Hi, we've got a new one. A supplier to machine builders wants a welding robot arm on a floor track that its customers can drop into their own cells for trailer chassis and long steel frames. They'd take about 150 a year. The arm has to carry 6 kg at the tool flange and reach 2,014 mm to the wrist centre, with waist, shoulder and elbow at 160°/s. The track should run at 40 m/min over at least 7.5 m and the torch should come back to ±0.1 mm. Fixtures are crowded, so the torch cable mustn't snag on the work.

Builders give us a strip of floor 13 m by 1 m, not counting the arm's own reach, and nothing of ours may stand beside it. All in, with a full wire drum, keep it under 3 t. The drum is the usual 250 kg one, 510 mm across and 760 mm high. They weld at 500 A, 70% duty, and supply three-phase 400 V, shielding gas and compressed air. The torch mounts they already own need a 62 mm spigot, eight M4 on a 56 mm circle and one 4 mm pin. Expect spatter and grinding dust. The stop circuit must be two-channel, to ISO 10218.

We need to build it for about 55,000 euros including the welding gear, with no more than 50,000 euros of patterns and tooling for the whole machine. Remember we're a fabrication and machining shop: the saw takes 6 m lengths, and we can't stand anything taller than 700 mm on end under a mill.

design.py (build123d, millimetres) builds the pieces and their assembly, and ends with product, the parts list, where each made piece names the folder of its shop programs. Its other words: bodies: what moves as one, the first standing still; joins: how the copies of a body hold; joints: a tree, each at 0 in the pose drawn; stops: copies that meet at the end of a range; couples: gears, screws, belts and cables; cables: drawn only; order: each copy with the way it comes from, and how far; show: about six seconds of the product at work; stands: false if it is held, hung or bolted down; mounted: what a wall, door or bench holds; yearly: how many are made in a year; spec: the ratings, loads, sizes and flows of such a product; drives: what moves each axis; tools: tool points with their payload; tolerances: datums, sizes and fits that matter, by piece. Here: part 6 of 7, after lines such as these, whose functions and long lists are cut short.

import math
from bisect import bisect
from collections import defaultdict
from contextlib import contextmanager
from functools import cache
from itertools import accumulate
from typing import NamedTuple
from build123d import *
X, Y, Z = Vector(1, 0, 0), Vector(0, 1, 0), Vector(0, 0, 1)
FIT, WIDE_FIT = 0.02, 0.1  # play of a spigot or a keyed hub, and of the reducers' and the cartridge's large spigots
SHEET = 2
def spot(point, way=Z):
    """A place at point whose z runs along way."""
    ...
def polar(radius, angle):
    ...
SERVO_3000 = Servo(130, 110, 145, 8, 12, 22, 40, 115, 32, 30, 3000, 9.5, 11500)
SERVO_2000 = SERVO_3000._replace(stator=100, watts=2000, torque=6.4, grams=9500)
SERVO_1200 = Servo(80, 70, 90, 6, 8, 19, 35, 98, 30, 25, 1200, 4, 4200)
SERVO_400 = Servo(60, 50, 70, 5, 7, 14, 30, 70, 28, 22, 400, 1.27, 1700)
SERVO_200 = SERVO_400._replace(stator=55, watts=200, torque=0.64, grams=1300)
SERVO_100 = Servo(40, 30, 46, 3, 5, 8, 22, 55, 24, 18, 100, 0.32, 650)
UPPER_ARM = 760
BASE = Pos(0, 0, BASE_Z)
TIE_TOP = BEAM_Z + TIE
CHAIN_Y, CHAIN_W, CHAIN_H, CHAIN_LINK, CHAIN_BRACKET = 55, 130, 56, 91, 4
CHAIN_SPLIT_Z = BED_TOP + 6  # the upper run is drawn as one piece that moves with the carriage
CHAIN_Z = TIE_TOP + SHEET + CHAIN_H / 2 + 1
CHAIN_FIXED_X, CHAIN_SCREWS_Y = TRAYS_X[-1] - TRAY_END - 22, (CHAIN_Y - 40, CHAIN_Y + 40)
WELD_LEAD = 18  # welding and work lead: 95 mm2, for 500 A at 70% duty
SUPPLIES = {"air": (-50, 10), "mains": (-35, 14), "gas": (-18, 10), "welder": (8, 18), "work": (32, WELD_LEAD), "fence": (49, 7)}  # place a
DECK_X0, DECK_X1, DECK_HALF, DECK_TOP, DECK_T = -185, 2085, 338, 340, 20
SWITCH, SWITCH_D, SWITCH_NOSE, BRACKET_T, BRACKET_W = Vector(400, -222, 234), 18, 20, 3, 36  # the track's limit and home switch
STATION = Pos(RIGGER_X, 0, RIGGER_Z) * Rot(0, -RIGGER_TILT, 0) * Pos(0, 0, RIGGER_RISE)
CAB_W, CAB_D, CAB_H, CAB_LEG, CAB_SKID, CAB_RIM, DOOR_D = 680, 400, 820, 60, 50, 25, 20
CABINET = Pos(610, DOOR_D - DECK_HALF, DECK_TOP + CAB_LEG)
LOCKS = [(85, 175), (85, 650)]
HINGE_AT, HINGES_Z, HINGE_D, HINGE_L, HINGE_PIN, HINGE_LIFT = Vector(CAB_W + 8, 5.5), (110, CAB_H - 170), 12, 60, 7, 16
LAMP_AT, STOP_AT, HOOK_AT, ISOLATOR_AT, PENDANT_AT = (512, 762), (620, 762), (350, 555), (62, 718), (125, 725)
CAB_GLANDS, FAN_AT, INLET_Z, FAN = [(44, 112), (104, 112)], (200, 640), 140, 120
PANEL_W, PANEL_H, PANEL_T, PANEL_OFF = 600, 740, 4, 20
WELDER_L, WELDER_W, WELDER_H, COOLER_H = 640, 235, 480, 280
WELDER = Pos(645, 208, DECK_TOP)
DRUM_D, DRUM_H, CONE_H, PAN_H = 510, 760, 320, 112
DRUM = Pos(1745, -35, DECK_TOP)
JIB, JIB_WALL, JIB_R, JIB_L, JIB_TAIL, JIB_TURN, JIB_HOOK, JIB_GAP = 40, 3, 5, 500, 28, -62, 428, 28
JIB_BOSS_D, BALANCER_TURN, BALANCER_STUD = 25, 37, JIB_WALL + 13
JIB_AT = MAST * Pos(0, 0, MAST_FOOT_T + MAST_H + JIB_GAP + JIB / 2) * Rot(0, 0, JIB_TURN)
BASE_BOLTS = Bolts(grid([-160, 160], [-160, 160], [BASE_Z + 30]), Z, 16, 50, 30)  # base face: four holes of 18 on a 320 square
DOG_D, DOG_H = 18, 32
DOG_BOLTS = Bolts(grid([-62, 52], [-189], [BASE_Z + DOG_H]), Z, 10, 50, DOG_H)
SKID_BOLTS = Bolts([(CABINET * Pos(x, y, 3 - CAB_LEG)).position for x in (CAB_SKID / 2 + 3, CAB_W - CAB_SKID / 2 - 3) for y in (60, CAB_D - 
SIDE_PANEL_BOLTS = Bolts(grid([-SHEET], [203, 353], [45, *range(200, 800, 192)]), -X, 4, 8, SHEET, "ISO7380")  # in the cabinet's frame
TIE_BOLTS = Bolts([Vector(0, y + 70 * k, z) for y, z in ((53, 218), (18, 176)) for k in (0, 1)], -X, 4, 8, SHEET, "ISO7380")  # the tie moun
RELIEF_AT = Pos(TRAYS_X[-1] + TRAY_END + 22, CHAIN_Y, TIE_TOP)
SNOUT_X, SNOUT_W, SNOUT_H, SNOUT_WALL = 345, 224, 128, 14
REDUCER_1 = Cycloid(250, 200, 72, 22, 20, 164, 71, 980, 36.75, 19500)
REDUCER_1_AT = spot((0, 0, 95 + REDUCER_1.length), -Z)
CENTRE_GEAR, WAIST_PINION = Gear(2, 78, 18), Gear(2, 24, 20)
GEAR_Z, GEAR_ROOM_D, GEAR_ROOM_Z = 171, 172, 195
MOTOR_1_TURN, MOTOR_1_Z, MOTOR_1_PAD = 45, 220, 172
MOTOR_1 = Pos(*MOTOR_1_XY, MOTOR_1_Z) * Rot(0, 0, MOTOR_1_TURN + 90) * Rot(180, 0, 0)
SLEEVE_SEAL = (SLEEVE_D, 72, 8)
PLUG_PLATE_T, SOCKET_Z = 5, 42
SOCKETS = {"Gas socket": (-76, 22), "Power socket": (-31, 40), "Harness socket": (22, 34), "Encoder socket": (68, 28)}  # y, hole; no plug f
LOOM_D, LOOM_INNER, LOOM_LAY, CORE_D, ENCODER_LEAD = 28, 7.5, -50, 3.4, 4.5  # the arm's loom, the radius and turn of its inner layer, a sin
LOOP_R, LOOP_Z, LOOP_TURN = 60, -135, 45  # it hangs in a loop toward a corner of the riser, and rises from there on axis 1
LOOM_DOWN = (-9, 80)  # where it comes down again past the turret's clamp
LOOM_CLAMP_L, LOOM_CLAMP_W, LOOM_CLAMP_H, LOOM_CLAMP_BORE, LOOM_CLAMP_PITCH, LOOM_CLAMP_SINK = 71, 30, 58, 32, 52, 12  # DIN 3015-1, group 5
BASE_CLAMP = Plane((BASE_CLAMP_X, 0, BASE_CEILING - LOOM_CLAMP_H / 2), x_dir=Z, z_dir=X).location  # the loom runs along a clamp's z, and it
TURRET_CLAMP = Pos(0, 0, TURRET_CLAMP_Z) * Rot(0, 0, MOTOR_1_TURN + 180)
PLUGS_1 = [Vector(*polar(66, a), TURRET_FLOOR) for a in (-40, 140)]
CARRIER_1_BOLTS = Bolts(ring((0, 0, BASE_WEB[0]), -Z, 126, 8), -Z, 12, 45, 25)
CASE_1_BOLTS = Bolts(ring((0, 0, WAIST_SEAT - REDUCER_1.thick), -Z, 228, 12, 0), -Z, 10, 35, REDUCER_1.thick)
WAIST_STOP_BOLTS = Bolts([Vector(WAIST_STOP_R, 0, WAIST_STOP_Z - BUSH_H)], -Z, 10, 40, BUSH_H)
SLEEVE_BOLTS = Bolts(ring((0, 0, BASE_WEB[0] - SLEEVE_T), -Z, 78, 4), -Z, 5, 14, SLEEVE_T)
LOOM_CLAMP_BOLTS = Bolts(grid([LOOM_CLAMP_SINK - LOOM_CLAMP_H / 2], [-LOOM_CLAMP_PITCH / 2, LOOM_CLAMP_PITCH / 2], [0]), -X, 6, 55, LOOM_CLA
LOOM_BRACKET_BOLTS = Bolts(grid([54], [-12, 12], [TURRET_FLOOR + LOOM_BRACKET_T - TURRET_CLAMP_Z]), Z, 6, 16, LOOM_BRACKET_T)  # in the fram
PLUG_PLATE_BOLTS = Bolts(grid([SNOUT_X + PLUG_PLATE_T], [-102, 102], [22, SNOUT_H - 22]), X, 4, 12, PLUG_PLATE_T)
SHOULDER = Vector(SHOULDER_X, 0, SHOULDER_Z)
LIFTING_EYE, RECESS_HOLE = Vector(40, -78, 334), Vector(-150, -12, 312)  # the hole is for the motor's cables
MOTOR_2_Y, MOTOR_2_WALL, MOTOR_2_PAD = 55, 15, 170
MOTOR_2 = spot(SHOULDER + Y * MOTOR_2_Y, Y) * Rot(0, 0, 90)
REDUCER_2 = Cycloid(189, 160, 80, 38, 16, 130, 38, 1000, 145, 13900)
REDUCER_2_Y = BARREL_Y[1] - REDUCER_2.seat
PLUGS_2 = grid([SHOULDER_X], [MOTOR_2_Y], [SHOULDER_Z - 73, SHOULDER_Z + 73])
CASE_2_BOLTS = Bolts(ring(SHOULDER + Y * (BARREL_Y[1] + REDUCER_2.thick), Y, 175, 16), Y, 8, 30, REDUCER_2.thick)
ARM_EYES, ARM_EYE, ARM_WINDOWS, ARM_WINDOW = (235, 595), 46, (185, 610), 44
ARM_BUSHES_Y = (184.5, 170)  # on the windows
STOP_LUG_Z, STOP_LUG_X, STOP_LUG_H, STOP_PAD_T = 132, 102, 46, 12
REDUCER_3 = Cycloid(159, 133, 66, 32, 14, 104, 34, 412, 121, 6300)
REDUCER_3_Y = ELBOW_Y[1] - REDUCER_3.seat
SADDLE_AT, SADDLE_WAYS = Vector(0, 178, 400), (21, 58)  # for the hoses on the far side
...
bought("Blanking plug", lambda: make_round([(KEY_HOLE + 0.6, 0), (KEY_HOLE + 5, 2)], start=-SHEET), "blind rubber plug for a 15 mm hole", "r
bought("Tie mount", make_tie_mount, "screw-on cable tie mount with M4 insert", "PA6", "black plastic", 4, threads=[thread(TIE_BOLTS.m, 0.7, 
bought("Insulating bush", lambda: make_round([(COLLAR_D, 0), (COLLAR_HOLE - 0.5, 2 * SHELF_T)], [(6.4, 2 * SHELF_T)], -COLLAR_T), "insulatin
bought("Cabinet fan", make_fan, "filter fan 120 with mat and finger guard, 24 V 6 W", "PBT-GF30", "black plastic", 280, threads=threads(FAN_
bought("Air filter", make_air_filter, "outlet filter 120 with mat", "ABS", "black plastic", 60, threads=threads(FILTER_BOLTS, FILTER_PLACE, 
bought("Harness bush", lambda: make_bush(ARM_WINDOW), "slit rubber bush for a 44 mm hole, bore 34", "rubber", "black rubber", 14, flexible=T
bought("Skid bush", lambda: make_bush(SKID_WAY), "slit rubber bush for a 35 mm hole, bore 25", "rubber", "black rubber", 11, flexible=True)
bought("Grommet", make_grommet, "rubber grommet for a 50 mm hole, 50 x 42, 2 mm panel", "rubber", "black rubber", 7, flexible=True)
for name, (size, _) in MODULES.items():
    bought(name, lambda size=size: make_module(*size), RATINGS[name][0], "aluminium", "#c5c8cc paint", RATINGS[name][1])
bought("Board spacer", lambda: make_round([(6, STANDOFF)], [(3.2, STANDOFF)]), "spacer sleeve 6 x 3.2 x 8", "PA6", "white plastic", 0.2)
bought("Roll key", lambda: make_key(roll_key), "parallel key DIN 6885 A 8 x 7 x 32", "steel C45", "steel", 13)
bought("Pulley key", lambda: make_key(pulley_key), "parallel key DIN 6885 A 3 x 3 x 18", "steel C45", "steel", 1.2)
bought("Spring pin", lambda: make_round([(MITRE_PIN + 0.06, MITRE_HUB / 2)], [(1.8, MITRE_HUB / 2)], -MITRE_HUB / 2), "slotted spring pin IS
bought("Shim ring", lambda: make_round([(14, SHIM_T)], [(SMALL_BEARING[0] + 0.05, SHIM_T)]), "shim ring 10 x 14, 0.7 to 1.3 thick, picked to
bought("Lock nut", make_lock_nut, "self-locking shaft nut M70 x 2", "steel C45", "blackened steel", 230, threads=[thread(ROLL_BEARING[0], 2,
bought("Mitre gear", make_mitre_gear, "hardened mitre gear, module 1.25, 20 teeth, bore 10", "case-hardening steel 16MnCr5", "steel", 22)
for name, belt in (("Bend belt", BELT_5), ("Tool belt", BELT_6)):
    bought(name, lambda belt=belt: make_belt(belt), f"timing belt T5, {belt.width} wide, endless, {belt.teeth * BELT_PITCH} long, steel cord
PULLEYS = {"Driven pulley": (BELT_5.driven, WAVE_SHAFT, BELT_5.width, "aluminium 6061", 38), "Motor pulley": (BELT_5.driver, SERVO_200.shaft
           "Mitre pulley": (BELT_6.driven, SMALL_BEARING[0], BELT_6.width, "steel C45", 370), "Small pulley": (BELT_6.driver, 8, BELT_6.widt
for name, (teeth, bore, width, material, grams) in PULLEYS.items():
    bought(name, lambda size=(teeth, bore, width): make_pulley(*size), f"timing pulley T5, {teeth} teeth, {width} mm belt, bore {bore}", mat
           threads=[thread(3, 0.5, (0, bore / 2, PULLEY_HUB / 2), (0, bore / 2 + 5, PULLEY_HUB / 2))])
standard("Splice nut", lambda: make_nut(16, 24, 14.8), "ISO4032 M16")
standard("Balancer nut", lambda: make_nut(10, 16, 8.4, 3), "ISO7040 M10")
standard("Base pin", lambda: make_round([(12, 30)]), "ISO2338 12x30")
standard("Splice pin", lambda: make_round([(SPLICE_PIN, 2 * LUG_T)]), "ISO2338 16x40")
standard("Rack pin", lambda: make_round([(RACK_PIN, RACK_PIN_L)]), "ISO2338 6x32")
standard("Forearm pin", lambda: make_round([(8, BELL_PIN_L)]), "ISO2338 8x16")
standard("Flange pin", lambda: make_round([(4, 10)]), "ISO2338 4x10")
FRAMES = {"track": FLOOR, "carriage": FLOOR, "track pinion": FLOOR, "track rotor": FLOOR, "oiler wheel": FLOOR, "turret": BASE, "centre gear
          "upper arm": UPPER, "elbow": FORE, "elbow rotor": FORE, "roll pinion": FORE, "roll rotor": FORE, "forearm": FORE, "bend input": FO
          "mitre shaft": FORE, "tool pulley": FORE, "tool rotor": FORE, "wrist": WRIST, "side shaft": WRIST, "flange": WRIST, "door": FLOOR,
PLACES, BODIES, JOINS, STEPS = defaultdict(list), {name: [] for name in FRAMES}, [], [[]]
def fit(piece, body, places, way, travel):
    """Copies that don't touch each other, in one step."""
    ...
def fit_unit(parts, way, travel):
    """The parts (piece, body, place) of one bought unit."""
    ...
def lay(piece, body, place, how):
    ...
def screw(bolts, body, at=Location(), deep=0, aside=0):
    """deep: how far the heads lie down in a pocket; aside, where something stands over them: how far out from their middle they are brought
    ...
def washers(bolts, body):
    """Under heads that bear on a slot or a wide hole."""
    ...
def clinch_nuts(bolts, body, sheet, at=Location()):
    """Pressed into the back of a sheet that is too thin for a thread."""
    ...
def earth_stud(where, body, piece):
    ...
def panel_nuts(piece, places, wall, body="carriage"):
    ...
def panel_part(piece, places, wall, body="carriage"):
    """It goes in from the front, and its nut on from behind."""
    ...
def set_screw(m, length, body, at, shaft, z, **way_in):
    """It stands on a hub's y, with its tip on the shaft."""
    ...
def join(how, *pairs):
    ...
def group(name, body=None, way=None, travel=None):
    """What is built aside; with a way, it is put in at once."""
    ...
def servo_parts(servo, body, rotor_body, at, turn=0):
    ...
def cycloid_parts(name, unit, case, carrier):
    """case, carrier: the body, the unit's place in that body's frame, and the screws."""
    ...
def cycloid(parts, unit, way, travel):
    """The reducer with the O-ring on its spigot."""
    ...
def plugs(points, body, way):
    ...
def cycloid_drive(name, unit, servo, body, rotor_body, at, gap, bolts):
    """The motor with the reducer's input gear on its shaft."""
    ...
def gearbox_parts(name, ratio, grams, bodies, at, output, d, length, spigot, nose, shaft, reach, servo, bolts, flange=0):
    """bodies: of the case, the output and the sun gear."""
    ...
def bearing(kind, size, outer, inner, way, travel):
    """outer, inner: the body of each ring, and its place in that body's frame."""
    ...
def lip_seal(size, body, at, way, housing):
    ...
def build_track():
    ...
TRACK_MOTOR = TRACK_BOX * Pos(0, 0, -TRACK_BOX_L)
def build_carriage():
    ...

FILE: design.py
def build_door():
    with group("door"):
        door, = fit("Cabinet door", "door", CABINET * door_place(0, 0), -Y, 10)
        hook, = fit("Pendant hook", "door", CABINET * Pos(HOOK_AT[0], -DOOR_D, HOOK_AT[1]), -Y, 10)
        sockets = fit("Hinge socket", "door", [CABINET * Pos(HINGE_AT + Z * z) for z in HINGES_Z], X, 20)
        join("weld", *[(piece, door) for piece in (hook, *sockets)])
        earth_stud("door", "door", door)
        join("glue", (fit("Door gasket", "door", CABINET, Y, 25)[0], door))
        for body, point in zip(("lower lock", "upper lock"), LOCKS):
            at = CABINET * door_place(*point)
            fit_unit([("Door lock", "door", at), ("Lock insert", body, at)], -Y, 40)
            panel_nuts("Door lock", [at], SHEET, "door")
            fit("Lock cam", body, at, Y, 10)
            screw(CAM_BOLTS, body, at)
        for piece, point in (("Power lamp", LAMP_AT), ("Emergency stop", STOP_AT)):
            panel_part(piece, [CABINET * door_place(*point)], SHEET, "door")
    STEPS[-1].append({"put": ["@door"], "path": [Z * (HINGE_LIFT + 1), X * 14, -Y * 150]})


def build_cabinet():
    def fit_in(piece, places, way, travel):
        return fit(piece, "carriage", [CABINET * p for p in (places if isinstance(places, list) else [places])], way, travel)

    with group("cabinet", "carriage", Z, 100):
        shell, = fit_in("Cabinet shell", Location(), Z, 10)
        clinch_nuts(SIDE_PANEL_BOLTS, "carriage", shell, CABINET)
        posts = fit_in("Panel post", [PANEL_AT * Pos(p - Z * PANEL_OFF) for p in PANEL_POSTS], -Y, 420)
        floor, roof = fit_in("Cabinet floor", Location(), -Z, 25) + fit_in("Cabinet roof", Pos(CAB_W, 0, CAB_H) * Rot(0, 180, 0), Z, 25)
        skids = fit_in("Cabinet skid", [Location(), Pos(CAB_W, CAB_D, 0) * Rot(0, 0, 180)], -Z, 10)
        hinges = fit_in("Hinge pin", [Pos(HINGE_AT + Z * z) for z in HINGES_Z], X, 20)
        join("weld", *[(piece, shell) for piece in (*posts, floor, roof, *hinges)], *[(skid, floor) for skid in skids])
        earth_stud("cabinet", "carriage", floor)
        join("press", *[(bush, skids[0]) for bush in fit_in("Skid bush", [spot(p, -X) for p in SKID_WAYS], -X, 20)])
        fit_in("Tie mount", [spot(p + X * SHEET, X) for p in TIE_BOLTS.points], X, 65)
        screw(TIE_BOLTS, "carriage", CABINET)
        with group("panel", "carriage", -Y, 420):
            earth_stud("panel", "carriage", fit_in("Mounting panel", PANEL_AT, -Y, 10)[0])
            for name, (_, places) in MODULES.items():
                fit_in(name, [PANEL_AT * Pos(x, y, PANEL_T) for x, y in places], -Y, 200)
            screw(MODULE_BOLTS, "carriage", CABINET)
            fit_in("Board spacer", [BRAKE_BOARD_AT * Pos(p - Z * STANDOFF) for p in board_holes(BRAKE_BOARD)], -Y, 200)
            fit_in("Brake board", BRAKE_BOARD_AT, -Y, 200)
            screw(BRAKE_BOARD_BOLTS, "carriage", CABINET)
        screw(PANEL_BOLTS, "carriage", CABINET)
        for piece, place, bolts in (("Cabinet fan", FAN_PLACE, FAN_BOLTS), ("Air filter", FILTER_PLACE, FILTER_BOLTS)):
            fit_in(piece, place, -X, 50)
            screw(bolts, "carriage", CABINET)
        for piece, points in (("Isolator", [ISOLATOR_AT]), ("Pendant socket", [PENDANT_AT]), ("Cabinet gland", CAB_GLANDS)):
            panel_part(piece, [CABINET * cabinet_side(*p) for p in points], SHEET)
        fit_in("Isolator block", cabinet_side(*ISOLATOR_AT), X, 60)
        panel_part("Floor gland", [CABINET * Pos(p) for p in FLOOR_HOLES], SHEET)
        fit_in("Side panel", Location(), -X, 20)
        screw(SIDE_PANEL_BOLTS, "carriage", CABINET)
    screw(SKID_BOLTS, "carriage")
    join("press", *[(plug, floor) for plug in fit_in("Blanking plug", [Pos(p) for p in KEY_HOLES], Z, 10)])
    build_door()


def stop_bush(bolts, body):
    fit("Stop bush", body, spot(bolts.points[0], -bolts.way), bolts.way, 20)
    screw(bolts, body)


def loom_clamp(body, at):
    """The wrapped loom is laid into one half, and the screws draw the other shut on it."""
    way = -Plane(at).x_dir
    bed, = fit("Loom clamp", body, at * Rot(0, 0, 180), way, 20)
    wrap, = fit("Loom wrap", body, at, way, 20)
    cap, = fit("Loom clamp", body, at, way, 20)
    screw(LOOM_CLAMP_BOLTS, body, at, deep=LOOM_CLAMP_SINK)
    join("clamp", (wrap, bed), (wrap, cap))

def build_waist():
    """Built upside down on the bench, as the reducer's screws go in from below."""
    turret, = fit("Turret", "turret", Location(), Z, 10)
    lip_seal(SLEEVE_SEAL, "turret", spot((0, 0, GEAR_ROOM_Z), Z), -Z, turret)
    parts = cycloid_parts("Waist reducer", REDUCER_1, ("turret", REDUCER_1_AT, CASE_1_BOLTS), ("carriage", REDUCER_1_AT, CARRIER_1_BOLTS))
    bought("Waist reducer centre gear", make_centre_gear, PIECES["Waist reducer case"]["bought"], "alloy steel", "steel", 2700)
    cycloid([parts[0], (*parts[1][:2], BASE * REDUCER_1_AT), ("Waist reducer centre gear", "centre gear", REDUCER_1_AT * Rot(0, 0, 180 / CENTRE_GEAR.teeth - MOTOR_1_TURN))], REDUCER_1, -Z, 70)
    plugs(PLUGS_1, "turret", Z)
    screw(CASE_1_BOLTS, "turret")
    stop_bush(WAIST_STOP_BOLTS, "turret")
    fit("Base", "carriage", BASE, -Z, 90)
    screw(CARRIER_1_BOLTS, "carriage", BASE)
    fit("Cable sleeve", "carriage", BASE * SLEEVE_AT, -Z, 230)
    screw(SLEEVE_BOLTS, "carriage", BASE)
    loom_clamp("carriage", BASE * BASE_CLAMP)
    fit("Loom bracket", "turret", TURRET_CLAMP, MOTOR_1.position.normalized(), 200)
    screw(LOOM_BRACKET_BOLTS, "turret", TURRET_CLAMP)
    loom_clamp("turret", TURRET_CLAMP)
    with group("waist drive", "turret", Z, 200):
        fit_unit(servo_parts(SERVO_2000, "turret", "waist rotor", MOTOR_1), Z, 10)
        at = MOTOR_1 * Rot(180, 0, 0) * Pos(0, 0, GEAR_Z - 1 - MOTOR_1_Z)
        fit("Waist pinion", "waist rotor", at, -Z, 45)
        set_screw(6, 8, "waist rotor", at, SERVO_2000.shaft - FIT, WAIST_PINION.width + WAIST_HUB[1] / 2)
    screw(MOTOR_1_BOLTS, "turret")
    fit("Lifting eye", "turret", Pos(LIFTING_EYE) * Rot(0, 0, -35), Z, 25)
    with group("plug plate", "carriage", X, 60):
        fit("Plug plate", "carriage", BASE * PLUG_PLATE_AT, X, 10)
        for piece, (y, _) in SOCKETS.items():
            panel_part(piece, [BASE * PLUG_PLATE_AT * Pos(y, SOCKET_Z, PLUG_PLATE_T)], PLUG_PLATE_T)
        fit("Board spacer", "carriage", [BASE * BATTERY_BOARD_AT * Pos(p - Z * STANDOFF) for p in board_holes(BATTERY_BOARD)], -X, 40)
        fit("Battery board", "carriage", BASE * BATTERY_BOARD_AT, -X, 40)
        screw(BATTERY_BOARD_BOLTS, "carriage", BASE)
    screw(PLUG_PLATE_BOLTS, "carriage", BASE)


def build_shoulder():
    plugs(PLUGS_2, "turret", -Y)
    cycloid(cycloid_parts("Shoulder reducer", REDUCER_2, ("turret", spot(SHOULDER + Y * REDUCER_2_Y, Y), CASE_2_BOLTS), ("upper arm", spot(Y * REDUCER_2_Y, Y), OUTPUT_2_BOLTS)), REDUCER_2, Y, 120)
    screw(CASE_2_BOLTS, "turret")
    cycloid_drive("Shoulder reducer", REDUCER_2, SERVO_3000, "turret", "shoulder rotor", MOTOR_2, REDUCER_2_Y - MOTOR_2_Y, MOTOR_2_BOLTS)
    arm, = fit("Upper arm", "upper arm", Location(), Y, 130)
    screw(OUTPUT_2_BOLTS, "upper arm")
    for at, bolts in zip(STOP_PADS_AT, STOP_PAD_BOLTS):
        fit("Stop pad", "upper arm", at, bolts.way, 30)
        screw(bolts, "upper arm", deep=STOP_PAD_T)
    join("press", *[(bush, arm) for bush in fit("Harness bush", "upper arm", [spot((0, y, z), Y) for y, z in zip(ARM_BUSHES_Y, ARM_WINDOWS)], Y, 20)])
    fit("Hose saddle", "upper arm", spot(SADDLE_AT, Y), Y, 20)
    screw(SADDLE_BOLTS, "upper arm")


PINION_4 = spot((ROLL_GEAR_X - 1, *MOTOR_4_YZ), X) * Rot(0, 0, mesh(MOTOR_4_TURN, ROLL_GEAR, ROLL_PINION))
ROLL_BOX = spot((ROLL_BOX_X, *MOTOR_4_YZ), -X) * Rot(0, 0, 90)
MOTOR_4 = ROLL_BOX * Pos(0, 0, -ROLL_BOX_L)


def build_elbow():
    housing, = fit("Elbow housing", "elbow", Location(), Z, 10)
    plugs(PLUGS_3, "elbow", -Y)
    cycloid(cycloid_parts("Elbow reducer", REDUCER_3, ("elbow", spot(ELBOW + Y * REDUCER_3_Y, Y), CASE_3_BOLTS), ("upper arm", spot((0, REDUCER_3_Y, UPPER_ARM), Y), OUTPUT_3_BOLTS)), REDUCER_3, Y, 70)
    screw(CASE_3_BOLTS, "elbow")
    stop_bush(ELBOW_STOP_BOLTS, "elbow")
    cycloid_drive("Elbow reducer", REDUCER_3, SERVO_1200, "elbow", "elbow rotor", MOTOR_3, REDUCER_3_Y - MOTOR_3_Y, MOTOR_3_BOLTS)
    cartridge = "Roll cartridge-1"

    def roll_bearing(x, way, travel):
        return bearing("Angular contact bearing", ROLL_BEARING, ("elbow", ON_ROLL * Pos(0, 0, x)), ("forearm", ON_ROLL * Pos(0, 0, x)), way, travel)

    with group("roll unit", "elbow", -X, 170):
        fit("Roll cartridge", "elbow", ON_ROLL, X, 10)
        front = roll_bearing(ROLL_BEARINGS_X[0], -X, 40)
        lip_seal(ROLL_SEAL, "elbow", spot((CARTRIDGE_X + ROLL_SEAL[2], 0, 0), -X), -X, cartridge)
        shaft, = fit("Roll shaft", "forearm", ON_ROLL, -X, 220)
        rings = [front, roll_bearing(ROLL_BEARINGS_X[1], X, 170)]
        join("glue", *[(outer, cartridge) for outer, _ in rings])
        join("press", *[(inner, shaft) for _, inner in rings], (fit("Roll key", "forearm", ON_ROLL, Y, 70)[0], shaft))
        fit("Roll gear", "forearm", spot((ROLL_THREAD_X, 0, 0), -X), X, 160)
        fit("Lock nut", "forearm", spot((ROLL_THREAD_X, 0, 0), X), X, 110)
    screw(CARTRIDGE_BOLTS, "elbow", deep=20)
    join("press", *[(pin, shaft) for pin in fit("Forearm pin", "forearm", [spot(p + X * (BELL_PIN_DEPTH - BELL_PIN_L), X) for p in BELL_PINS], -X, 15)])
    lip_seal(ROLL_TAIL_SEAL, "elbow", spot((ROLL_BACK - ROLL_TAIL_SEAL[2], 0, 0), X), X, housing)
    with group("roll drive", "elbow", X, 300):
        output = PINION_4 * Pos(0, 0, ROLL_BOX_X - ROLL_GEAR_X + 1) * Rot(180, 0, 0)
        fit_unit(gearbox_parts("Roll gearbox", ROLL_BOX_RATIO, 1100, ("elbow", "roll pinion", "roll rotor"), ROLL_BOX, output, 60, ROLL_BOX_L, ROLL_BOX_SPIGOT, 3, 14, 40, SERVO_400, ROLL_BOX_BOLTS), X, 10)
        fit("Eccentric cup", "elbow", CUP_AT, -X, 130)
        screw(ROLL_BOX_BOLTS, "elbow")
        fit("Roll pinion", "roll pinion", PINION_4, -X, 40)
        set_screw(4, 5, "roll pinion", PINION_4, 14 - FIT, ROLL_PINION.width + ROLL_HUB[1] / 2)
    washers(CUP_BOLTS, "elbow")
    screw(CUP_BOLTS, "elbow")
    fit_unit(servo_parts(SERVO_400, "elbow", "roll rotor", MOTOR_4), X, 50)
    screw(motor_bolts(SERVO_400, MOTOR_4, 16), "elbow")


def pulley(piece, body, at, **way_in):
    name, = fit(piece, body, at, Plane(at).z_dir, 30)
    set_screw(3, 5, body, at, PULLEYS[piece][1] - FIT * (body != "mitre shaft"), PULLEY_HUB / 2, **way_in)
    return name


def mitre_gear(body, at, shaft, travel=15):
    """It is pinned on its shaft, and its thrust goes through a shim into the bearing."""
    gear, = fit("Mitre gear", body, at, -Plane(at).z_dir, travel)
    pin, = fit("Spring pin", body, at * spot((0, 0, MITRE_PIN_Z), Y), Plane(at).y_dir, 20)
    join("press", (pin, gear), (pin, shaft))

def build_forearm():
    fit("Forearm", "forearm", Location(), Z, 10)
    wrist, = fit("Wrist body", "wrist", Location(), -X, 120)
    sold_as = f"strain wave reducer, flat unit 20, {WAVE_RATIO} to 1, 24 N m, with crossed roller bearing and input shaft"
    bought("Bend reducer housing", make_wave_housing, sold_as, "alloy steel", "grey steel", 330)
    bought("Bend reducer output", make_wave_output, sold_as, "bearing steel", "bright steel", 190, threads=threads(CHEEK_BOLTS, Pos(-BEND) * WAVE_AT))
    bought("Bend reducer wave generator", make_wave_generator, sold_as, "alloy steel", "steel", 80)
    with group("bend reducer", "forearm", -Y, 60):
        fit_unit([("Bend reducer housing", "forearm", WAVE_AT), ("Bend reducer output", "wrist", Pos(-BEND) * WAVE_AT), ("Bend reducer wave generator", "bend input", WAVE_AT)], -Y, 10)
        pulley("Driven pulley", "bend input", spot(BEND + Y * PULLEY_Y[0], -Y))
    screw(WAVE_BOLTS, "forearm")
    screw(CHEEK_BOLTS, "wrist")
    pilot_cap, = fit("Pilot cap", "wrist", spot((0, 0, 0), Y), Y, 70)
    join("press", (pilot_cap, wrist))
    on_side = spot((0, SIDE_Y, 0), X) * Rot(0, 0, SIDE_TURN)
    with group("side shaft", "wrist", -X, 90):
        sleeve, = fit("Side sleeve", "wrist", SIDE_SLEEVE_AT, X, 10)
        rings = [bearing("Ball bearing", SMALL_BEARING, ("wrist", on_side * Pos(0, 0, x)), ("side shaft", on_side * Pos(0, 0, x)), way, 10) for x, way in zip(SIDE_BEARINGS_X, (-X, X))]
        shaft, = fit("Side shaft", "side shaft", on_side, -X, 70)
        join("glue", *[(outer, sleeve) for outer, _ in rings])
        join("press", *[(inner, shaft) for _, inner in rings])
        fit("Shim ring", "side shaft", on_side * Pos(0, 0, SIDE_SLEEVE_X[1]), X, 15)
        mitre_gear("side shaft", on_side * Rot(0, 0, MITRE_TURN) * Rot(0, 180, 0), shaft)
    join("press", (fit("Cable guide", "wrist", ON_TOOL, -X, 30)[0], wrist))
    with group("tool flange", "wrist", -X, 30):
        cap, = fit("Wrist cap", "wrist", Location(), X, 10)
        lip_seal(TOOL_SEAL, "wrist", spot((CAP_X + TOOL_SEAL[2], 0, 0), -X), -X, cap)
        outer, inner = bearing("Crossed roller bearing", TOOL_BEARING, ("wrist", ON_TOOL * Pos(0, 0, TOOL_BEARING_X)), ("flange", ON_TOOL * Pos(0, 0, TOOL_BEARING_X)), X, 20)
        flange, = fit("Tool flange", "flange", ON_TOOL, -X, 50)
        join("press", (outer, cap), (inner, flange), (fit("Tool gear", "flange", spot((TOOL_END, 0, 0), -X), X, 20)[0], flange))
        join("press", (fit("Flange pin", "flange", spot(TOOL_PIN - X * 5, X), -X, 10)[0], flange))  # the flange's back stands on the anvil, so that the bearing takes none of the force
        lip_seal(GUIDE_SEAL, "flange", spot((TOOL_END, 0, 0), -X), X, flange)
    screw(CAP_BOLTS, "wrist")
    screw(SLEEVE_SCREW, "wrist", deep=20)  # once the sleeve has been turned to take up the backlash
    with group("trunnion", "forearm", Y, 90):
        trunnion, = fit("Trunnion", "forearm", TRUNNION_AT, Y, 10)
        outer, inner = bearing("Ball bearing", CHEEK_BEARING, ("wrist", spot((0, TRUNNION_START, 0), Y)), ("forearm", TRUNNION_AT * Pos(0, 0, TRUNNION_START)), -Y, 15)
        at = TRUNNION_AT * Pos(0, 0, MITRE_BEARING_Y)
        rings = bearing("Ball bearing", SMALL_BEARING, ("forearm", at), ("mitre shaft", at), -Y, 25)
        with group("mitre shaft", "forearm", -Y, 50):
            shaft, = fit("Mitre shaft", "mitre shaft", MITRE_SHAFT_AT, Y, 10)
            fit("Shim ring", "mitre shaft", TRUNNION_AT * Pos(0, 0, SIDE_Y + MITRE_BACK), -Y, 45)
            mitre_gear("mitre shaft", MITRE_SHAFT_AT * Pos(0, 0, SIDE_Y), shaft, 45)
            pilot = bearing("Ball bearing", PILOT_BEARING, ("wrist", spot((0, PILOT_Y, 0), Y)), ("mitre shaft", TRUNNION_AT * Pos(0, 0, PILOT_Y)), -Y, 10)
        join("press", (fit("Pulley key", "mitre shaft", MITRE_SHAFT_AT, Plane(MITRE_SHAFT_AT).x_dir, 10)[0], shaft))
    join("glue", (outer, wrist), (rings[0], trunnion), (pilot[0], pilot_cap))
    join("press", (inner, trunnion), (rings[1], shaft), (pilot[1], shaft))
    screw(TRUNNION_BOLTS, "forearm")
    pulley("Mitre pulley", "mitre shaft", MITRE_SHAFT_AT * Pos(0, 0, PULLEY_Y[1]), deep=30, aside=Y * 40)
    with group("bend drive", "forearm", -Y, 150):
        fit_unit(servo_parts(SERVO_200, "forearm", "bend rotor", MOTOR_5), Y, 10)
        fit("Bend motor plate", "forearm", MOTOR_5, -Y, 40)
        screw(MOTOR_5_BOLTS, "forearm")
        pulley("Motor pulley", "bend rotor", MOTOR_5 * Pos(0, 0, NEAR[1] - PULLEY_Y[0]))
    washers(PLATE_5_BOLTS, "forearm")
    screw(PLATE_5_BOLTS, "forearm")
    with group("tool drive", "forearm", Y, 190):
        fit_unit(gearbox_parts("Tool gearbox", TOOL_BOX_RATIO, 350, ("forearm", "tool pulley", "tool rotor"), TOOL_BOX, TOOL_BOX, 40, TOOL_BOX_L, 26, 2, 8, 28, SERVO_100, TOOL_BOX_BOLTS), Y, 10)
        fit_unit(servo_parts(SERVO_100, "forearm", "tool rotor", MOTOR_6), -Y, 30)
        screw(MOTOR_6_BOLTS, "forearm")
        fit("Tool motor plate", "forearm", TOOL_BOX, Y, 30)
        screw(TOOL_BOX_BOLTS, "forearm")
        pulley("Small pulley", "tool pulley", TOOL_BOX * Pos(0, 0, PULLEY_Y[1] - FAR[1]))
    washers(PLATE_6_BOLTS, "forearm")
    screw(PLATE_6_BOLTS, "forearm")
    for piece, belt, hub, side in (("Bend belt", BELT_5, PULLEY_Y[0], -1), ("Tool belt", BELT_6, PULLEY_Y[1], 1)):
        y = hub + side * (PULLEY_HUB + PULLEY_RIM + (belt.width + PULLEY_PLAY) / 2)
        lay(piece, "forearm", spot(BEND + Y * y, -Y) * Rot(0, 0, BELT_TILT), "wound")
    for piece, y, bolts in (("Near cover", NEAR[2], COVER_BOLTS[0]), ("Far cover", FAR[2], COVER_BOLTS[1])):
        fit(piece, "forearm", Pos(0, y, 0), bolts.way, 20)
        screw(bolts, "forearm")


def build_dress():
    """Feeder, hose support, torch and seam sensor."""
    fit("Feeder shelf", "elbow", SHELF_AT, X, 30)
    screw(SHELF_BOLTS, "elbow")
    fit("Feeder insulator", "elbow", SHELF_AT, Z, 30)
    fit("Wire feeder", "elbow", Location(), Z, 200)
    fit("Insulating bush", "elbow", [Pos(p.X, p.Y, SHELF_AT.position.Z - SHELF_T) for p in FEEDER_BOLTS.points], -Z, 20)
    washers(FEEDER_BOLTS, "elbow")
    screw(FEEDER_BOLTS, "elbow")
    with group("hose support", "elbow", Z, 50):
        foot, = fit("Post foot", "elbow", POST_FOOT_AT, Z, 10)
        post, = fit("Hose post", "elbow", POST_FOOT_AT * Pos(0, 0, POST_FOOT[2]), Z, 10)
        join("weld", (foot, post), (fit("Hose bar", "elbow", HOSE_BAR_AT, Z, 10)[0], post))
        fit("Hose clamp", "elbow", [Pos(x, 0, BAR_Z + BAR_T) for x in CLAMPS_X], Z, 10)
        screw(CLAMP_BOLTS, "elbow")
    screw(POST_BOLTS, "elbow")
    fit("Torch mount", "flange", ON_TOOL, -X, 20)
    screw(MOUNT_BOLTS, "flange")
    fit("Sensor yoke", "flange", YOKE_AT, -X, 20)
    fit_unit([("Shock sensor", "flange", SHOCK_AT), ("Torch body", "flange", GRIP_AT)], -X, 20)
    screw(SHOCK_BOLTS, "flange")
    with group("sensor", "flange", Z, 30):
        fit("Sensor plate", "flange", ARM_PLATE_AT, Z, 10)
        fit("Seam sensor", "flange", SENSOR_AT, Z, 10)
        screw(SENSOR_BOLTS, "flange")
    screw(ARM_PLATE_BOLTS, "flange")
    fit("Neck seal", "flange", spot((NECK_START + NECK_SEAL[1], 0, 0), -X), -X, 70)
    fit_unit([("Torch neck", "flange", Pos(NECK_START, 0, 0)), ("Neck nut", "flange", spot((GRIP_X - 1, 0, 0), -X))], -X, 70)
    fit("Contact tip", "flange", NECK_TIP, Plane(NECK_TIP).z_dir, 20)
    fit("Gas nozzle", "flange", NECK_TIP, Plane(NECK_TIP).z_dir, 80)


build_track()
build_carriage()
build_cabinet()
with group("arm", "carriage", Z, 100):
    build_waist()
    build_shoulder()
    with group("elbow", "upper arm", -Y, 120):
        build_elbow()
    screw(OUTPUT_3_BOLTS, "upper arm")
    with group("forearm", "forearm", -X, 40):
        build_forearm()
    screw(BELL_BOLTS, "forearm", deep=10, aside=300)
screw(BASE_BOLTS, "carriage", deep=25, aside=400)
fit("Stop dog", "carriage", [Pos(p - Z * DOG_H) for p in DOG_BOLTS.points], -Y, 40)
screw(DOG_BOLTS, "carriage")
build_dress()


def placed(piece):
    shape = SHAPES[piece]()
    return [place * shape for place in PLACES[piece]]


# ---------------------------------------------------------------- cables and hoses

# Looms are sleeved and tied at each end of a length that twists; sleeves, ties and the cabinet's trunking are left out

def run(body, *points, at=Location()):
    """Points of a cable in a body's frame."""
    return [(body, (FRAMES[body] * at * Pos(p)).position) for p in points]


def arcs(start, way, *ends):
    """Points along arcs that run on from one another, from a start and the way there."""
    points = [Vector(start)]
    for end in ends:
        arc = Edge.make_tangent_arc(points[-1], way, end)
        points, way = points + [arc @ (k / 6) for k in range(1, 7)], arc % 1
    return points


def headings(path):
    ways = [(b - a).normalized() for (_, a), (_, b) in zip(path, path[1:])]
    return [(u + v).normalized() for u, v in zip(ways[:1] + ways, ways + ways[-1:])]


def cable(d, path, finish="black rubber"):
    CABLES.append({"d": d, "finish": finish, "through": [[body, p, way] for (body, p), way in zip(path, headings(path))]})


def beside(path, radius, angle):
    """One strand of a loom that follows the path."""
    strand, side = [], Z.cross(headings(path)[0] + Z * 0.01 + X * 0.01)
    for (body, p), way in zip(path, headings(path)):
        side = (side - way * side.dot(way)).normalized()
        u, v = polar(radius, angle)
        strand.append((body, p + side * u + way.cross(side) * v))
    return strand


def terminal(module, k=0, up=0.0):
    """From a module's terminals out to where the cabinet's wires run; up: -1 to 1 along the block."""
    (w, h, d), places = MODULES[module]
    x, y = places[k][0] - w / 2 + 12, places[k][1] - 7 + up * max(h / 2 - 24, 0)
    return run("carriage", (x, y, PANEL_T + d + 10), (x, y, WIRE_WAY), at=CABINET * PANEL_AT)


def strip(k):
    """The k-th of the seventeen plugs along the terminal strip."""
    (w, _, d), ((x, y),) = MODULES["Terminal strip"]
    return run("carriage", *[(x - w / 2 + 28 + 11 * k, y, z) for z in (PANEL_T + d, WIRE_WAY)], at=CABINET * PANEL_AT)


def on_board(x, y):
    return run("carriage", *[(x, y, z) for z in (BOARD_T + 10, WIRE_WAY - PANEL_T - STANDOFF)], at=CABINET * BRAKE_BOARD_AT)


def behind(place, depth, body="carriage"):
    return run(body, (0, 0, -depth), (0, 0, -depth - 35), at=CABINET * place)


def pole(welder, out):
    """The main switch's terminals: for the robot or the welder, in or out."""
    return run("carriage", *[(36 * welder - 18, 25 - 50 * out, -ISOLATOR_BACK - depth) for depth in (0, 45)], at=CABINET * cabinet_side(*ISOLATOR_AT))


def from_stud(where, body="carriage"):
    return run(body, (0, 0, 14), (0, 0, 45), at=EARTH_STUDS[where])


def over_hinge(start, k):
    """From a part on the door down along the hinge line in a loop, which twists as the door swings."""
    x = CAB_W - 60 - 8 * k
    return start + run("door", (x - 10, 75, 500), (x, 30, 400), at=CABINET) + run("carriage", (x, 45, 250), (x - 45, 75, 205), (x - 90, 85, 260), at=CABINET)


def link(d, a, b, finish="#8a8d92 plastic"):
    middle = (a[-1][1] + b[-1][1]) / 2
    cable(d, a + [("carriage", Vector(middle.X, CABINET.position.Y + 55, middle.Z))] + b[::-1], finish)


def socket(servo, body, at, encoder, *then):
    """The end of a lead, which leaves its angled plug along the motor's axis; then: further points as the motor sees them."""
    p = servo_socket(servo, encoder)
    return run(body, *[p + Vector(*q) for q in then[::-1]], p, at=at)


CABLES, WIRE_WAY = [], 255
DRIVES = [("Servo drive 3 kW", k) for k in range(3)] + [("Servo drive 1.5 kW", k) for k in range(4)]

def wire_cabinet():
    stop = over_hinge(behind(door_place(*STOP_AT), NECK + 40, "door"), 0)
    pendant = behind(cabinet_side(*PENDANT_AT), NECK + 10) + run("carriage", (100, 128, 670), at=CABINET)
    link(10, pole(0, 1), terminal("Circuit breaker", 0, 1))
    cable(16, pole(1, 1) + run("carriage", (255, 72, 640), (285, 62, 400), (292, 100, 305), at=CABINET) + terminal("Welder contactor", 0, 1)[:1])
    link(14, terminal("Welder contactor", 0, -1), terminal("Welder contactor", 1, 1))
    link(10, terminal("Circuit breaker", 0, -1), terminal("Mains filter", 0, 1))
    link(10, terminal("Mains filter", 0, -1), terminal("Contactor", 0, -1))
    link(8, terminal("Contactor", 0, 1), terminal("Contactor", 1, 1))
    link(6, terminal("Mains filter", 0, 0), terminal("Power supply", 0, -1))
    for k, module in enumerate(DRIVES):
        link(8, terminal(*DRIVES[k - 1], 1) if k else terminal("Contactor", 1, -1), terminal(*module, 0.7))
        link(5, terminal(*DRIVES[k - 1], 0.35) if k else terminal("Motion controller", 0, 1), terminal(*module, 0.1), "#7a4fa3 plastic")
        link(4, terminal(*DRIVES[k - 1], 0.55) if k else terminal("Safety relay", 0, 0.85), terminal(*module, 0.85), "yellow plastic")
        link(8, terminal(*DRIVES[k - 1], -0.35) if k else terminal("Braking resistor", 0, 1), terminal(*module, -0.2), "red plastic")
        link(10 if k < 3 else 7, terminal(*module, -1), strip(2 * k), ORANGE)
        link(5, terminal(*module, -0.5), strip(2 * k + 1))
    link(5, terminal("Power supply", 0, 1), terminal("Fuse module", 0, 1), "blue plastic")
    for up, end in zip((0.5, 0, -0.5, -1), (terminal("Motion controller", 0, -1), terminal("Safety relay", 0, -1), over_hinge(behind(door_place(*LAMP_AT), NECK + 36, "door"), 1),
                                                    run("carriage", (-50, -50, 52), (-50, -50, 85), (-80, -90, 130), at=CABINET * FAN_PLACE))):
        link(4, terminal("Fuse module", 0, up), end, "blue plastic")
    link(4, terminal("Safety relay", 0, -0.65), on_board(*BRAKE_SUPPLY), "blue plastic")
    link(4, terminal("Motion controller", 0, 0.25), terminal("Safety relay", 0, 0.1), "yellow plastic")
    link(4, pendant, terminal("Safety relay", 0, 0.7), "yellow plastic")
    link(5, stop, terminal("Safety relay", 0, 1), "yellow plastic")
    link(4, terminal("Safety relay", 0, 0.4), terminal("Contactor", 0, 0), "yellow plastic")
    link(4, terminal("Safety relay", 0, -0.3), terminal("Contactor", 1, 0), "yellow plastic")
    for k in (0, 1):
        link(4, terminal("Safety relay", 0, 0.25 - 0.4 * k), terminal("Welder contactor", k, 0), "yellow plastic")
    link(4, terminal("Safety relay", 0, -0.82), strip(16), "blue plastic")
    link(4, terminal("Motion controller", 0, -0.25), strip(16))
    link(4, terminal("Encoder battery"), strip(1), "red plastic")
    link(6, terminal("Motion controller", 0, 0.5), on_board(*BRAKE_INPUTS))
    link(7, on_board(*BRAKE_OUTPUTS), strip(14))
    link(6, pendant, terminal("Motion controller", 0, 0))
    earth = run("carriage", (0, 0, 14), (0, 0, WIRE_WAY), at=EARTH_STUDS["panel"])
    for end in (terminal("Mains filter", 0, -0.5), strip(15), from_stud("cabinet"), over_hinge(from_stud("door", "door"), 2)):
        link(4, end, earth, "green plastic")
    cable(4, from_stud("cabinet") + run("carriage", (105, 50, 92), at=CABINET) + through_gland(0, 11, 270)[::-1] + run("carriage", (535, -300, 460)) + from_stud("deck")[::-1], "green plastic")
    cable(4, from_stud("bed", "track") + run("track", (CHAIN_FIXED_X + 215, -50, 50), (CHAIN_FIXED_X + 220, -40, 2)), "green plastic")


def through_gland(k, radius, angle):
    """From outside the cabinet's side to its inside."""
    return beside(run("carriage", (0, 0, 45), (0, 0, 0), (0, 0, -50), at=CABINET * cabinet_side(*CAB_GLANDS[k])), radius, angle)


WELDER_SOCKETS, SOCKETS_INSIDE = COOLER_H + WELDER_H - 235, SNOUT_X + PLUG_PLATE_T - NECK - 14


def at_socket(name, *xs):
    return run("carriage", *[(x, SOCKETS[name][0], SOCKET_Z) for x in xs], at=BASE)


def wire_carriage():
    joints = chain_path()
    bend = next(k for k, (_, z) in enumerate(joints) if z > CHAIN_SPLIT_Z)

    def supply(line, then, finish="black rubber"):
        """From the floor through the strain relief and the chain."""
        y, d = SUPPLIES[line]
        feed = run("track", *[(x, y, z - TIE_TOP) for x, z in ((105, 10), (150, 85), (85, CHAIN_Z), (30, CHAIN_Z), (-30, CHAIN_Z))], at=RELIEF_AT)
        cable(d, feed + [p for k, (x, z) in enumerate(joints[:-1]) if k % 3 == 0 or k > bend - 4 for p in run("track" if k < bend else "carriage", (x, CHAIN_Y + y, z))] + then, finish)

    box = run("carriage", (-150, -80, 374), (-151, -135, 374), (-151, -172, 374), (-100, -245, 382), (190, -254, 385), (330, -240, 385))
    supply("mains", run("carriage", (-182, 18, 369), (-150, -14, 374)) + beside(box, 10, 0) + run("carriage", (500, -262, 400), (535, -272, 480)) + through_gland(0, 0, 0) + run("carriage", (170, 60, 300), (175, 62, 640), at=CABINET)
          + pole(0, 0)[::-1])
    supply("fence", run("carriage", (-185, 100, 376), (-152, 68, 405), (-142, -22, 412)) + beside(box, 14, 60) + run("carriage", (500, -250, 400), (532, -260, 480)) + through_gland(0, 11, 180)
           + run("carriage", (200, 62, 260), at=CABINET) + terminal("Safety relay", 0, 0.55)[::-1], "yellow plastic")
    cable(5, run("carriage", *[SWITCH + Z * z for z in (NECK + 40, DECK_TOP - SWITCH.Z)], (440, -222, 385), (530, -222, 445)) + through_gland(1, 0, 0)
          + run("carriage", (200, 100, 270), at=CABINET) + terminal("Safety relay", 0, -0.48)[::-1], "yellow plastic")

    def under_floor(k, x):
        """The welder's line, from the skid up through its gland."""
        way, gland = SKID_WAYS[3 + k], FLOOR_HOLES[1] + X * x
        return run("carriage", way - X * 50, way, way + X * 60, gland + Vector(-50, 35, -48), gland, gland + Z * 50, at=CABINET)

    supply("welder", run("carriage", (-195, 63, 368), (-150, 112, 368), (-128, 200, 362), (-40, 265, 356), (140, 245, 356), (265, 110, 356), (420, 15, 360)) + under_floor(1, -11)
           + run("carriage", (215, 150, 170), (215, 90, 400), (200, 82, 620), at=CABINET) + pole(1, 0)[::-1])
    cable(SUPPLIES["welder"][1], terminal("Welder contactor", 1, -1)[:1] + run("carriage", (315, 180, 110), (305, 165, 190), (245, 195, 190), at=CABINET) + under_floor(0, 11)[::-1]
          + run("carriage", (505, -10, 410), (560, 50, 480), (605, 150, 545), (590, 262, 630), (WELDER.position.X, 290, 680)))
    supply("work", run("carriage", (-200, 87, 370), (-158, 112, 382), (-150, 210, 382), (-50, 305, 372), (300, 320, 372), (500, 322, 420), (530, 300, 700), (535, 215, 820))
           + run("carriage", (-70, -55, WELDER_SOCKETS), (-14, -55, WELDER_SOCKETS), at=WELDER))
    supply("air", run("carriage", (-190, 5, 370), (-158, 5, 380), (-145, 3, 410), (-175, -4, 436), (-300, -14, 440), (-540, -56, 432))
           + run("carriage", (35, -66, -120), (76, -90, 20), (66, -96, 85), (55, -58, 112), at=STATION), "blue plastic")
    supply("gas", run("carriage", (-182, 37, 372), (-150, 24, 388), (-140, -25, 396)) + beside(box, 11, 120) + run("carriage", (415, -175, 390), (431, -145, 425), (452, -118, 540), (430, -68, 610))
          + at_socket("Gas socket", SNOUT_X + 45, SNOUT_X + PLUG_PLATE_T + 24), "blue plastic")
    for k, (name, d, plug) in enumerate((("Power socket", 18, 4), ("Harness socket", 16, 8), ("Encoder socket", 12, 9))):  # the harnesses, with the spare length coiled under the cabinet
        coil = [(330 + x * 1.3, 185 + y, -48 + 17 * k) for x, y in (polar(150, a) for a in range(-20, -150, -40))]
        down = [FLOOR_HOLES[0] + Vector(*polar(11, 150 - 120 * k), z) for z in (90, 0)]
        y = SOCKETS[name][0]
        cable(d, strip(plug) + run("carriage", *down, (530, 215, -45 + 12 * k), *coil, *[SKID_WAYS[k] + X * x for x in (65, 0)], SKID_WAYS[k] + Vector(-70, 40, 45), at=CABINET)
              + run("carriage", (505, y - 20, -30), (460, y, SOCKET_Z - 6), at=BASE) + at_socket(name, SNOUT_X + PLUG_PLATE_T + 34))
    for k, d in enumerate((10, 6)):
        cable(d, strip(k) + through_gland(1, 8, 180 * k)[::-1] + run("carriage", (520, -170, 545 + 20 * k), (575, 0, 560 + 50 * k))
              + socket(SERVO_2000, "carriage", TRACK_MOTOR, k, (14, 30, 0), (14, 70, 0)))
    cable(6, terminal("Motion controller", 0, -0.5) + through_gland(1, 9, 90)[::-1] + run("carriage", (525, -170, 490), (590, 20, 480), (600, 130, 610), (WELDER.position.X, 160, 640)))
    cable(6, strip(16)[:1] + run("carriage", (560, 190, 200), at=CABINET) + through_gland(1, 9, 270)[::-1] + run("carriage", (530, -215, 430), (480, -215, 385)) + beside(box, 11, 240)[::-1]
          + run("carriage", (-175, -25, 420), (-300, -30, 440), (-560, -68, 444)) + run("carriage", (20, -72, -90), (62, -80, 20), (55, -75, 50), (55, -58, 62), at=STATION))
    cable(9, run("carriage", *[(WELDER_L + out, -60, COOLER_H + up) for out, up in ((0, 90), (45, 60), (45, -60), (0, -90))], at=WELDER))
    cable(9, run("carriage", (0, 0, 22), (0, 0, 45), at=CABINET * cabinet_side(*PENDANT_AT)) + run("carriage", (545, -182, 1030), (580, -178, 700), (580, -172, 420), (570, -270, 347)))


def waist_loom():
    """From the sockets through the base's clamp, round the loop in the riser, up axis 1, and over the turret's clamp."""
    start, top = BASE_CLAMP.position - X * (LOOM_CLAMP_W / 2), TURRET_CLAMP.position + Z * (LOOM_CLAMP_W / 2)
    drop, far, foot = start - (X + Z) * LOOP_R, Vector(*polar(2 * LOOP_R, LOOP_TURN), LOOP_Z), Z * LOOP_Z
    loop = arcs(start, -X, drop, (drop + far) / 2, far, (far + foot) / 2 - Z * LOOP_R, foot)
    return (run("carriage", (250, 0, SOCKET_Z), start + X * LOOM_CLAMP_W, *loop, at=BASE)
            + run("turret", top - Z * LOOM_CLAMP_W, *arcs(top, Z, top + Vector(*LOOM_DOWN))))


def wire_arm():
    """Each motor has a power and brake lead and an encoder lead from the base's sockets; the gas hose runs in the middle of their loom.
    For waist and shoulder, the power lead is four single cores and a twisted brake pair, which lie in the outer layer with the two encoder leads.
    All are torsion grades, rated for 360 degrees a metre each way, and lie untied in a loose, greased braid between the two clamps of axis 1."""
    base = waist_loom()
    slack = run("turret", (-8, 96, 351), (-3, 135, 335), (-2, 195, 335), (-45, 245, 360), (-125, 245, 470))  # it sags under the upper arm's sweep
    arm = slack + run("upper arm", (25, 262, 105), (0, 228, 172), (0, 180, 185), (0, 146, 205), (0, 134, 265), (0, 132, 530), (0, 138, 588), (0, 166, 610),
                      (10, 215, 628), (50, 235, 740)) + run("elbow", (-20, 215, -120), (-62, 150, -62), (-40, 88, -62), (5, 58, -62))
    bore = run("elbow", (25, 32, -15), (0, 15, 22), (-44, 0, 17)) + run("forearm", (-260, 0, 17), (-470, 0, 18), (-520, 0, 22), (-560, 0, 46))
    for k, (servo, at) in enumerate(((SERVO_2000, MOTOR_1), (SERVO_3000, MOTOR_2))):
        for n, angle in enumerate(OUTER_LAYER):
            brake, encoder = n == 4, n == 5
            d, end = ENCODER_LEAD if encoder else CORE_D, run("turret", *LAST_STRETCH[k][encoder]) + socket(servo, "turret", at, encoder, PLUG_WAY[k])
            strand = at_socket("Encoder socket" if encoder else "Harness socket" if brake else "Power socket", SOCKETS_INSIDE) + beside(base, (LOOM_D - d) / 2, LOOM_LAY + 180 * k + angle)
            cable(d, strand + (end if encoder else beside(end, CORE_D, 72 * n)[:-1] + end[-1:]))
    for k, (servo, body, at, d) in enumerate(((SERVO_1200, "elbow", MOTOR_3, 7), (SERVO_400, "elbow", MOTOR_4, 6), (SERVO_200, "forearm", MOTOR_5, 5), (SERVO_100, "forearm", MOTOR_6, 5)), 2):
        for encoder in (0, 1):
            n = 2 * k + encoder
            strand = at_socket("Encoder socket" if encoder else "Harness socket", SOCKETS_INSIDE) + beside(base + arm, LOOM_INNER, LOOM_LAY + 45 * n)
            if k > 3:
                strand += [(b, p + Y * (5.2 * n - 49.4)) for b, p in bore]
            cable(ENCODER_LEAD if encoder else d, strand + run(body, *LAST_STRETCH[k][encoder]) + socket(servo, body, at, encoder, PLUG_WAY[k]))
    cable(8, at_socket("Gas socket", SOCKETS_INSIDE + 6) + run("carriage", (295, -55, SOCKET_Z), at=BASE) + base + arm + run("elbow", (60, 42, -54), FEEDER_GAS))
    cable(4.5, at_socket("Encoder socket", SOCKETS_INSIDE) + run("carriage", (295, 64, 55), (290, 57, 85), at=BASE) + run("carriage", (*BATTERY_PLUG, 30), (*BATTERY_PLUG, BOARD_T + 10), at=BASE * BATTERY_BOARD_AT))


OUTER_LAYER = (22.5, 67.5, 112.5, 157.5, 135, 45)  # round the loom: one motor's four cores, its brake pair, then its encoder lead
# by motor: the points between the loom and the plug for each of its two leads, and the way that the plugs look
LAST_STRETCH = [([(-4, 86, 340), (-9, 110, 311)], [(0, 97, 370)]),
                ([(-26, 62, 340), (-55, 12, 310), (-100, -12, 306), (-160, -26, 310)], [(-30, 56, 348), (-58, 6, 322), (-100, -16, 318), (-150, -35, 325)]),
                ([(30, 20, -80), (-10, -60, -92), (-75, -75, -130)], [(40, 15, -72), (0, -70, -84), (-65, -125, -135)]),
                ([(55, 25, -94), (48, -30, -103)], [(75, 20, -90), (88, -30, -102)]),
                ([(-600, -5, 36), (-626, -10, 44)], [(-600, 8, 36), (-628, 25, 44)]),
                ([], [(-578, -12, 56), (-576, -38, 58)])]
PLUG_WAY = [(11, -14, 0), (20, 0, 0), (25, 0, 0), (20, 0, 0), (9, 0, 0), (5, 0, 12)]


def dress_arm():
    """Torch cable, sensor hose, the feeder's supplies and the wire conduit."""
    cable(36, run("elbow", (FEEDER_X[0] - 42, 0, 0), (-44, 0, -6)) + run("forearm", (-260, 0, -6), (-500, 0, -5), (-630, 0, -23), (-880, 0, -22)) + run("wrist", (40, 0, -4), (-50, 0, 0)) + run("flange", (SHOCK_X[1], 0, 0)))
    bend = [(NECK_START - NECK_RUN - x, 0, z - NECK_R) for z, x in (polar(NECK_R, NECK_BEND * k / 4) for k in range(5))]
    cable(5, run("flange", (SHOCK_X[1], 0, 0), (NECK_START - NECK_RUN + 12, 0, 0), *bend) + run("flange", (0, 0, 12 - NECK_END), (0, 0, TIP_ROOM), at=NECK_TIP), "steel")  # the wire's liner
    cable(4, run("flange", (-170, -SHOCK_D / 2, 0), (-168, -56, 14), (-160, -56, 80), (-150, -30, YOKE_TOP + 32), (-160, -17, YOKE_TOP + 32), (SENSOR_X[1] + 18, -15, YOKE_TOP + 32)))
    z = BAR_Z + BAR_T + HOSE_RISE
    hose = (run("flange", (SENSOR_X[1] + 18, 0, YOKE_TOP + 32), (-135, 25, YOKE_TOP + 32), (-105, 78, 55)) + run("wrist", (-72, 94, -25)) + run("forearm", (-1043, 105, -92), (-975, 115, -96), (-907, 128, -73), (-844, 140, -18))
            + run("elbow", (-765, 110, 135), (-722, 35, 192), (CLAMPS_X[0] - 18, 0, z), (CLAMPS_X[0] + 18, 0, z), (-382, 0, 240), (CLAMPS_X[1] - 18, 0, z), (CLAMPS_X[1] + 18, 0, z), (-55, 45, 165), (-75, 105, 70),
                  (-162, 135, 8), (-209, 170, -71), (-189, 195, -141), (-132, 215, -202), (-40, 228, -255)))

    def down(way):
        """Along the upper arm through the saddle, and in a slack loop round the waist."""
        out = way - SADDLE_WAYS[0]
        return (run("upper arm", (35 + out, 258 + out, 600), *[SADDLE_AT + Vector(0, way, up) for up in (90, 40, -40, -90)], (35, 250 + out, 235), (50, 305 + out, 110), (15, 290 + out, -30))
                + run("turret", (-165, 228 + out, 290), (-115, 218 + out, 170)) + run("carriage", (0, 245 + out, 630), (200, 262 + out, 600), (440, 275 + out, 660)))

    def front(y, z, out=0):
        return run("carriage", (-80, y, z), (-out, y, z), at=WELDER)

    cable(HOSE_D, hose + down(SADDLE_WAYS[0]) + front(0, WELDER_SOCKETS - 70))
    bundle = run("elbow", FEEDER_PORT, (70, 40, 40), (25, 70, 55), (5, 130, 35), (15, 200, -25), (40, 255, -125), (65, 285, -230)) + down(SADDLE_WAYS[1])
    cable(WELD_LEAD, bundle + front(55, WELDER_SOCKETS, 14))
    for angle, d, end in ((0, 6, front(92, WELDER_SOCKETS - 60)), (120, 8, front(20, COOLER_H - 45)), (240, 8, front(50, COOLER_H - 45))):  # control lead, and the water out and back
        cable(d, beside(bundle, (WELD_LEAD + d) / 2, angle) + end)
    outlet = (JIB_AT * Pos(JIB_HOOK, 0, -JIB / 2) * Rot(0, 0, BALANCER_TURN) * Pos(BALANCER_OUTLET)).position
    hung = Vector(outlet.X - 30, outlet.Y, 2005)
    cable(11, run("elbow", (FEEDER_X[1] + 62, 0, -8)) + run("carriage", (275, 0, 1965), (398, 0, 1863), (495, 0, 1634), (578, 0, 1364), (672, 0, 1246), (802, -10, 1246), (888, -40, 1461), (963, -70, 1751),
                                                          (1110, -110, 1966), (1298, -125, 2042), hung, (1709, -70, 1860)) + run("carriage", (0, 0, 1330), (0, 0, SHEET + DRUM_H + CONE_H + 70), at=DRUM))
    cable(2, run("carriage", outlet, hung), "steel")


# Supply rails:
#   400 V three-phase, 16 A, from the chain through three poles of the isolator, circuit breaker and filter; two contactors in series feed the seven drives.
#   565 V DC link, joined from drive to drive, so that all seven brake into one resistor on the first drive's chopper: 12 kW at 780 V.
#   400 V three-phase, 36 A, from the chain through the isolator's other three poles and two welder contactors in series to the power source, which has its own breaker and feeds the cooler and the wire feeder.
#   Welding current, 500 A in leads of 95 mm2: power source, feeder, torch cable, the insulated core of the neck, contact tip, wire, work, and back through the work lead in the chain.
#   24 V, 10 A, from the power supply through the fuse module: controller, safety relay, lamp and fan; through the safety relay, the drives' safe torque off, the brakes and the cleaner.
#   3.6 V from two fused cells on the battery board in the base for the arm's encoders, and from the battery unit in the cabinet for the track's; they keep the turn counts.
# Track, waist and shoulder motors (6 to 9 A, 27 A peak; cores of 2.5 mm2) hang on the 3 kW drives, the other four (0.5 to 4 A, 12 A peak; 1 mm2) on the 1.5 kW drives. Each has a power lead,
# which also carries its earth and its brake's 24 V (0.25 to 0.9 A) from the brake board, and an encoder lead to its drive. The arm's run in three harnesses to the base:
# waist and shoulder through the 40 A socket, the other four and all brakes through the 13 A socket, the encoders through the signal socket.
# The stop button, the pendant, the controller, the track switch and the cell's fence switches and stop buttons, whose lead comes through the chain, open both channels of the safety relay.
# It drops the drives' contactors and safe torque off, the brake board's supply, the welder's contactors, and the cleaner's 24 V, whose valve then dumps its air.
# The track is homed on the switch's left flag, at creep speed with the pendant's enabling switch held; the arm's axes are mastered at their zero holes.
# The shock sensor's contact joins the seam sensor's lead in the dress hose; the power source passes both, with their 24 V, along its lead to the controller.
# The mains' earth core goes by the filter to the panel's stud; cabinet, door, deck and bed each have a stud and a wire of their own.
# Gas goes from the chain through the base's socket and up the arm to the feeder's valve, and on in the torch cable, round the liner and out of the tip holder's six holes.
# Cooling water goes from the cooler to the feeder, through torch cable, body and neck to the ring under the nozzle, and back; air goes from the chain to the cleaner.
wire_cabinet()
wire_carriage()
wire_arm()
dress_arm()


if __name__ == "__main__":
    assembly = Compound(children=[
        *placed("Bed beam"),  # Bed beam
        *placed("Long bed beam"),  # Long bed beam
        *placed("Cross tie"),  # Cross tie
        *placed("Foot plate"),  # Foot plate
        *placed("Rail seat"),  # Rail seat
        *placed("Long rail seat"),  # Long rail seat
        *placed("Rack seat"),  # Rack seat
        *placed("Splice lug"),  # Splice lug
        *placed("Switch flag"),  # Switch flag
        *placed("End plate"),  # End plate
        *placed("Buffer post"),  # Buffer post
        *placed("Guide cover"),  # Guide cover
        *placed("Short guide cover"),  # Short guide cover
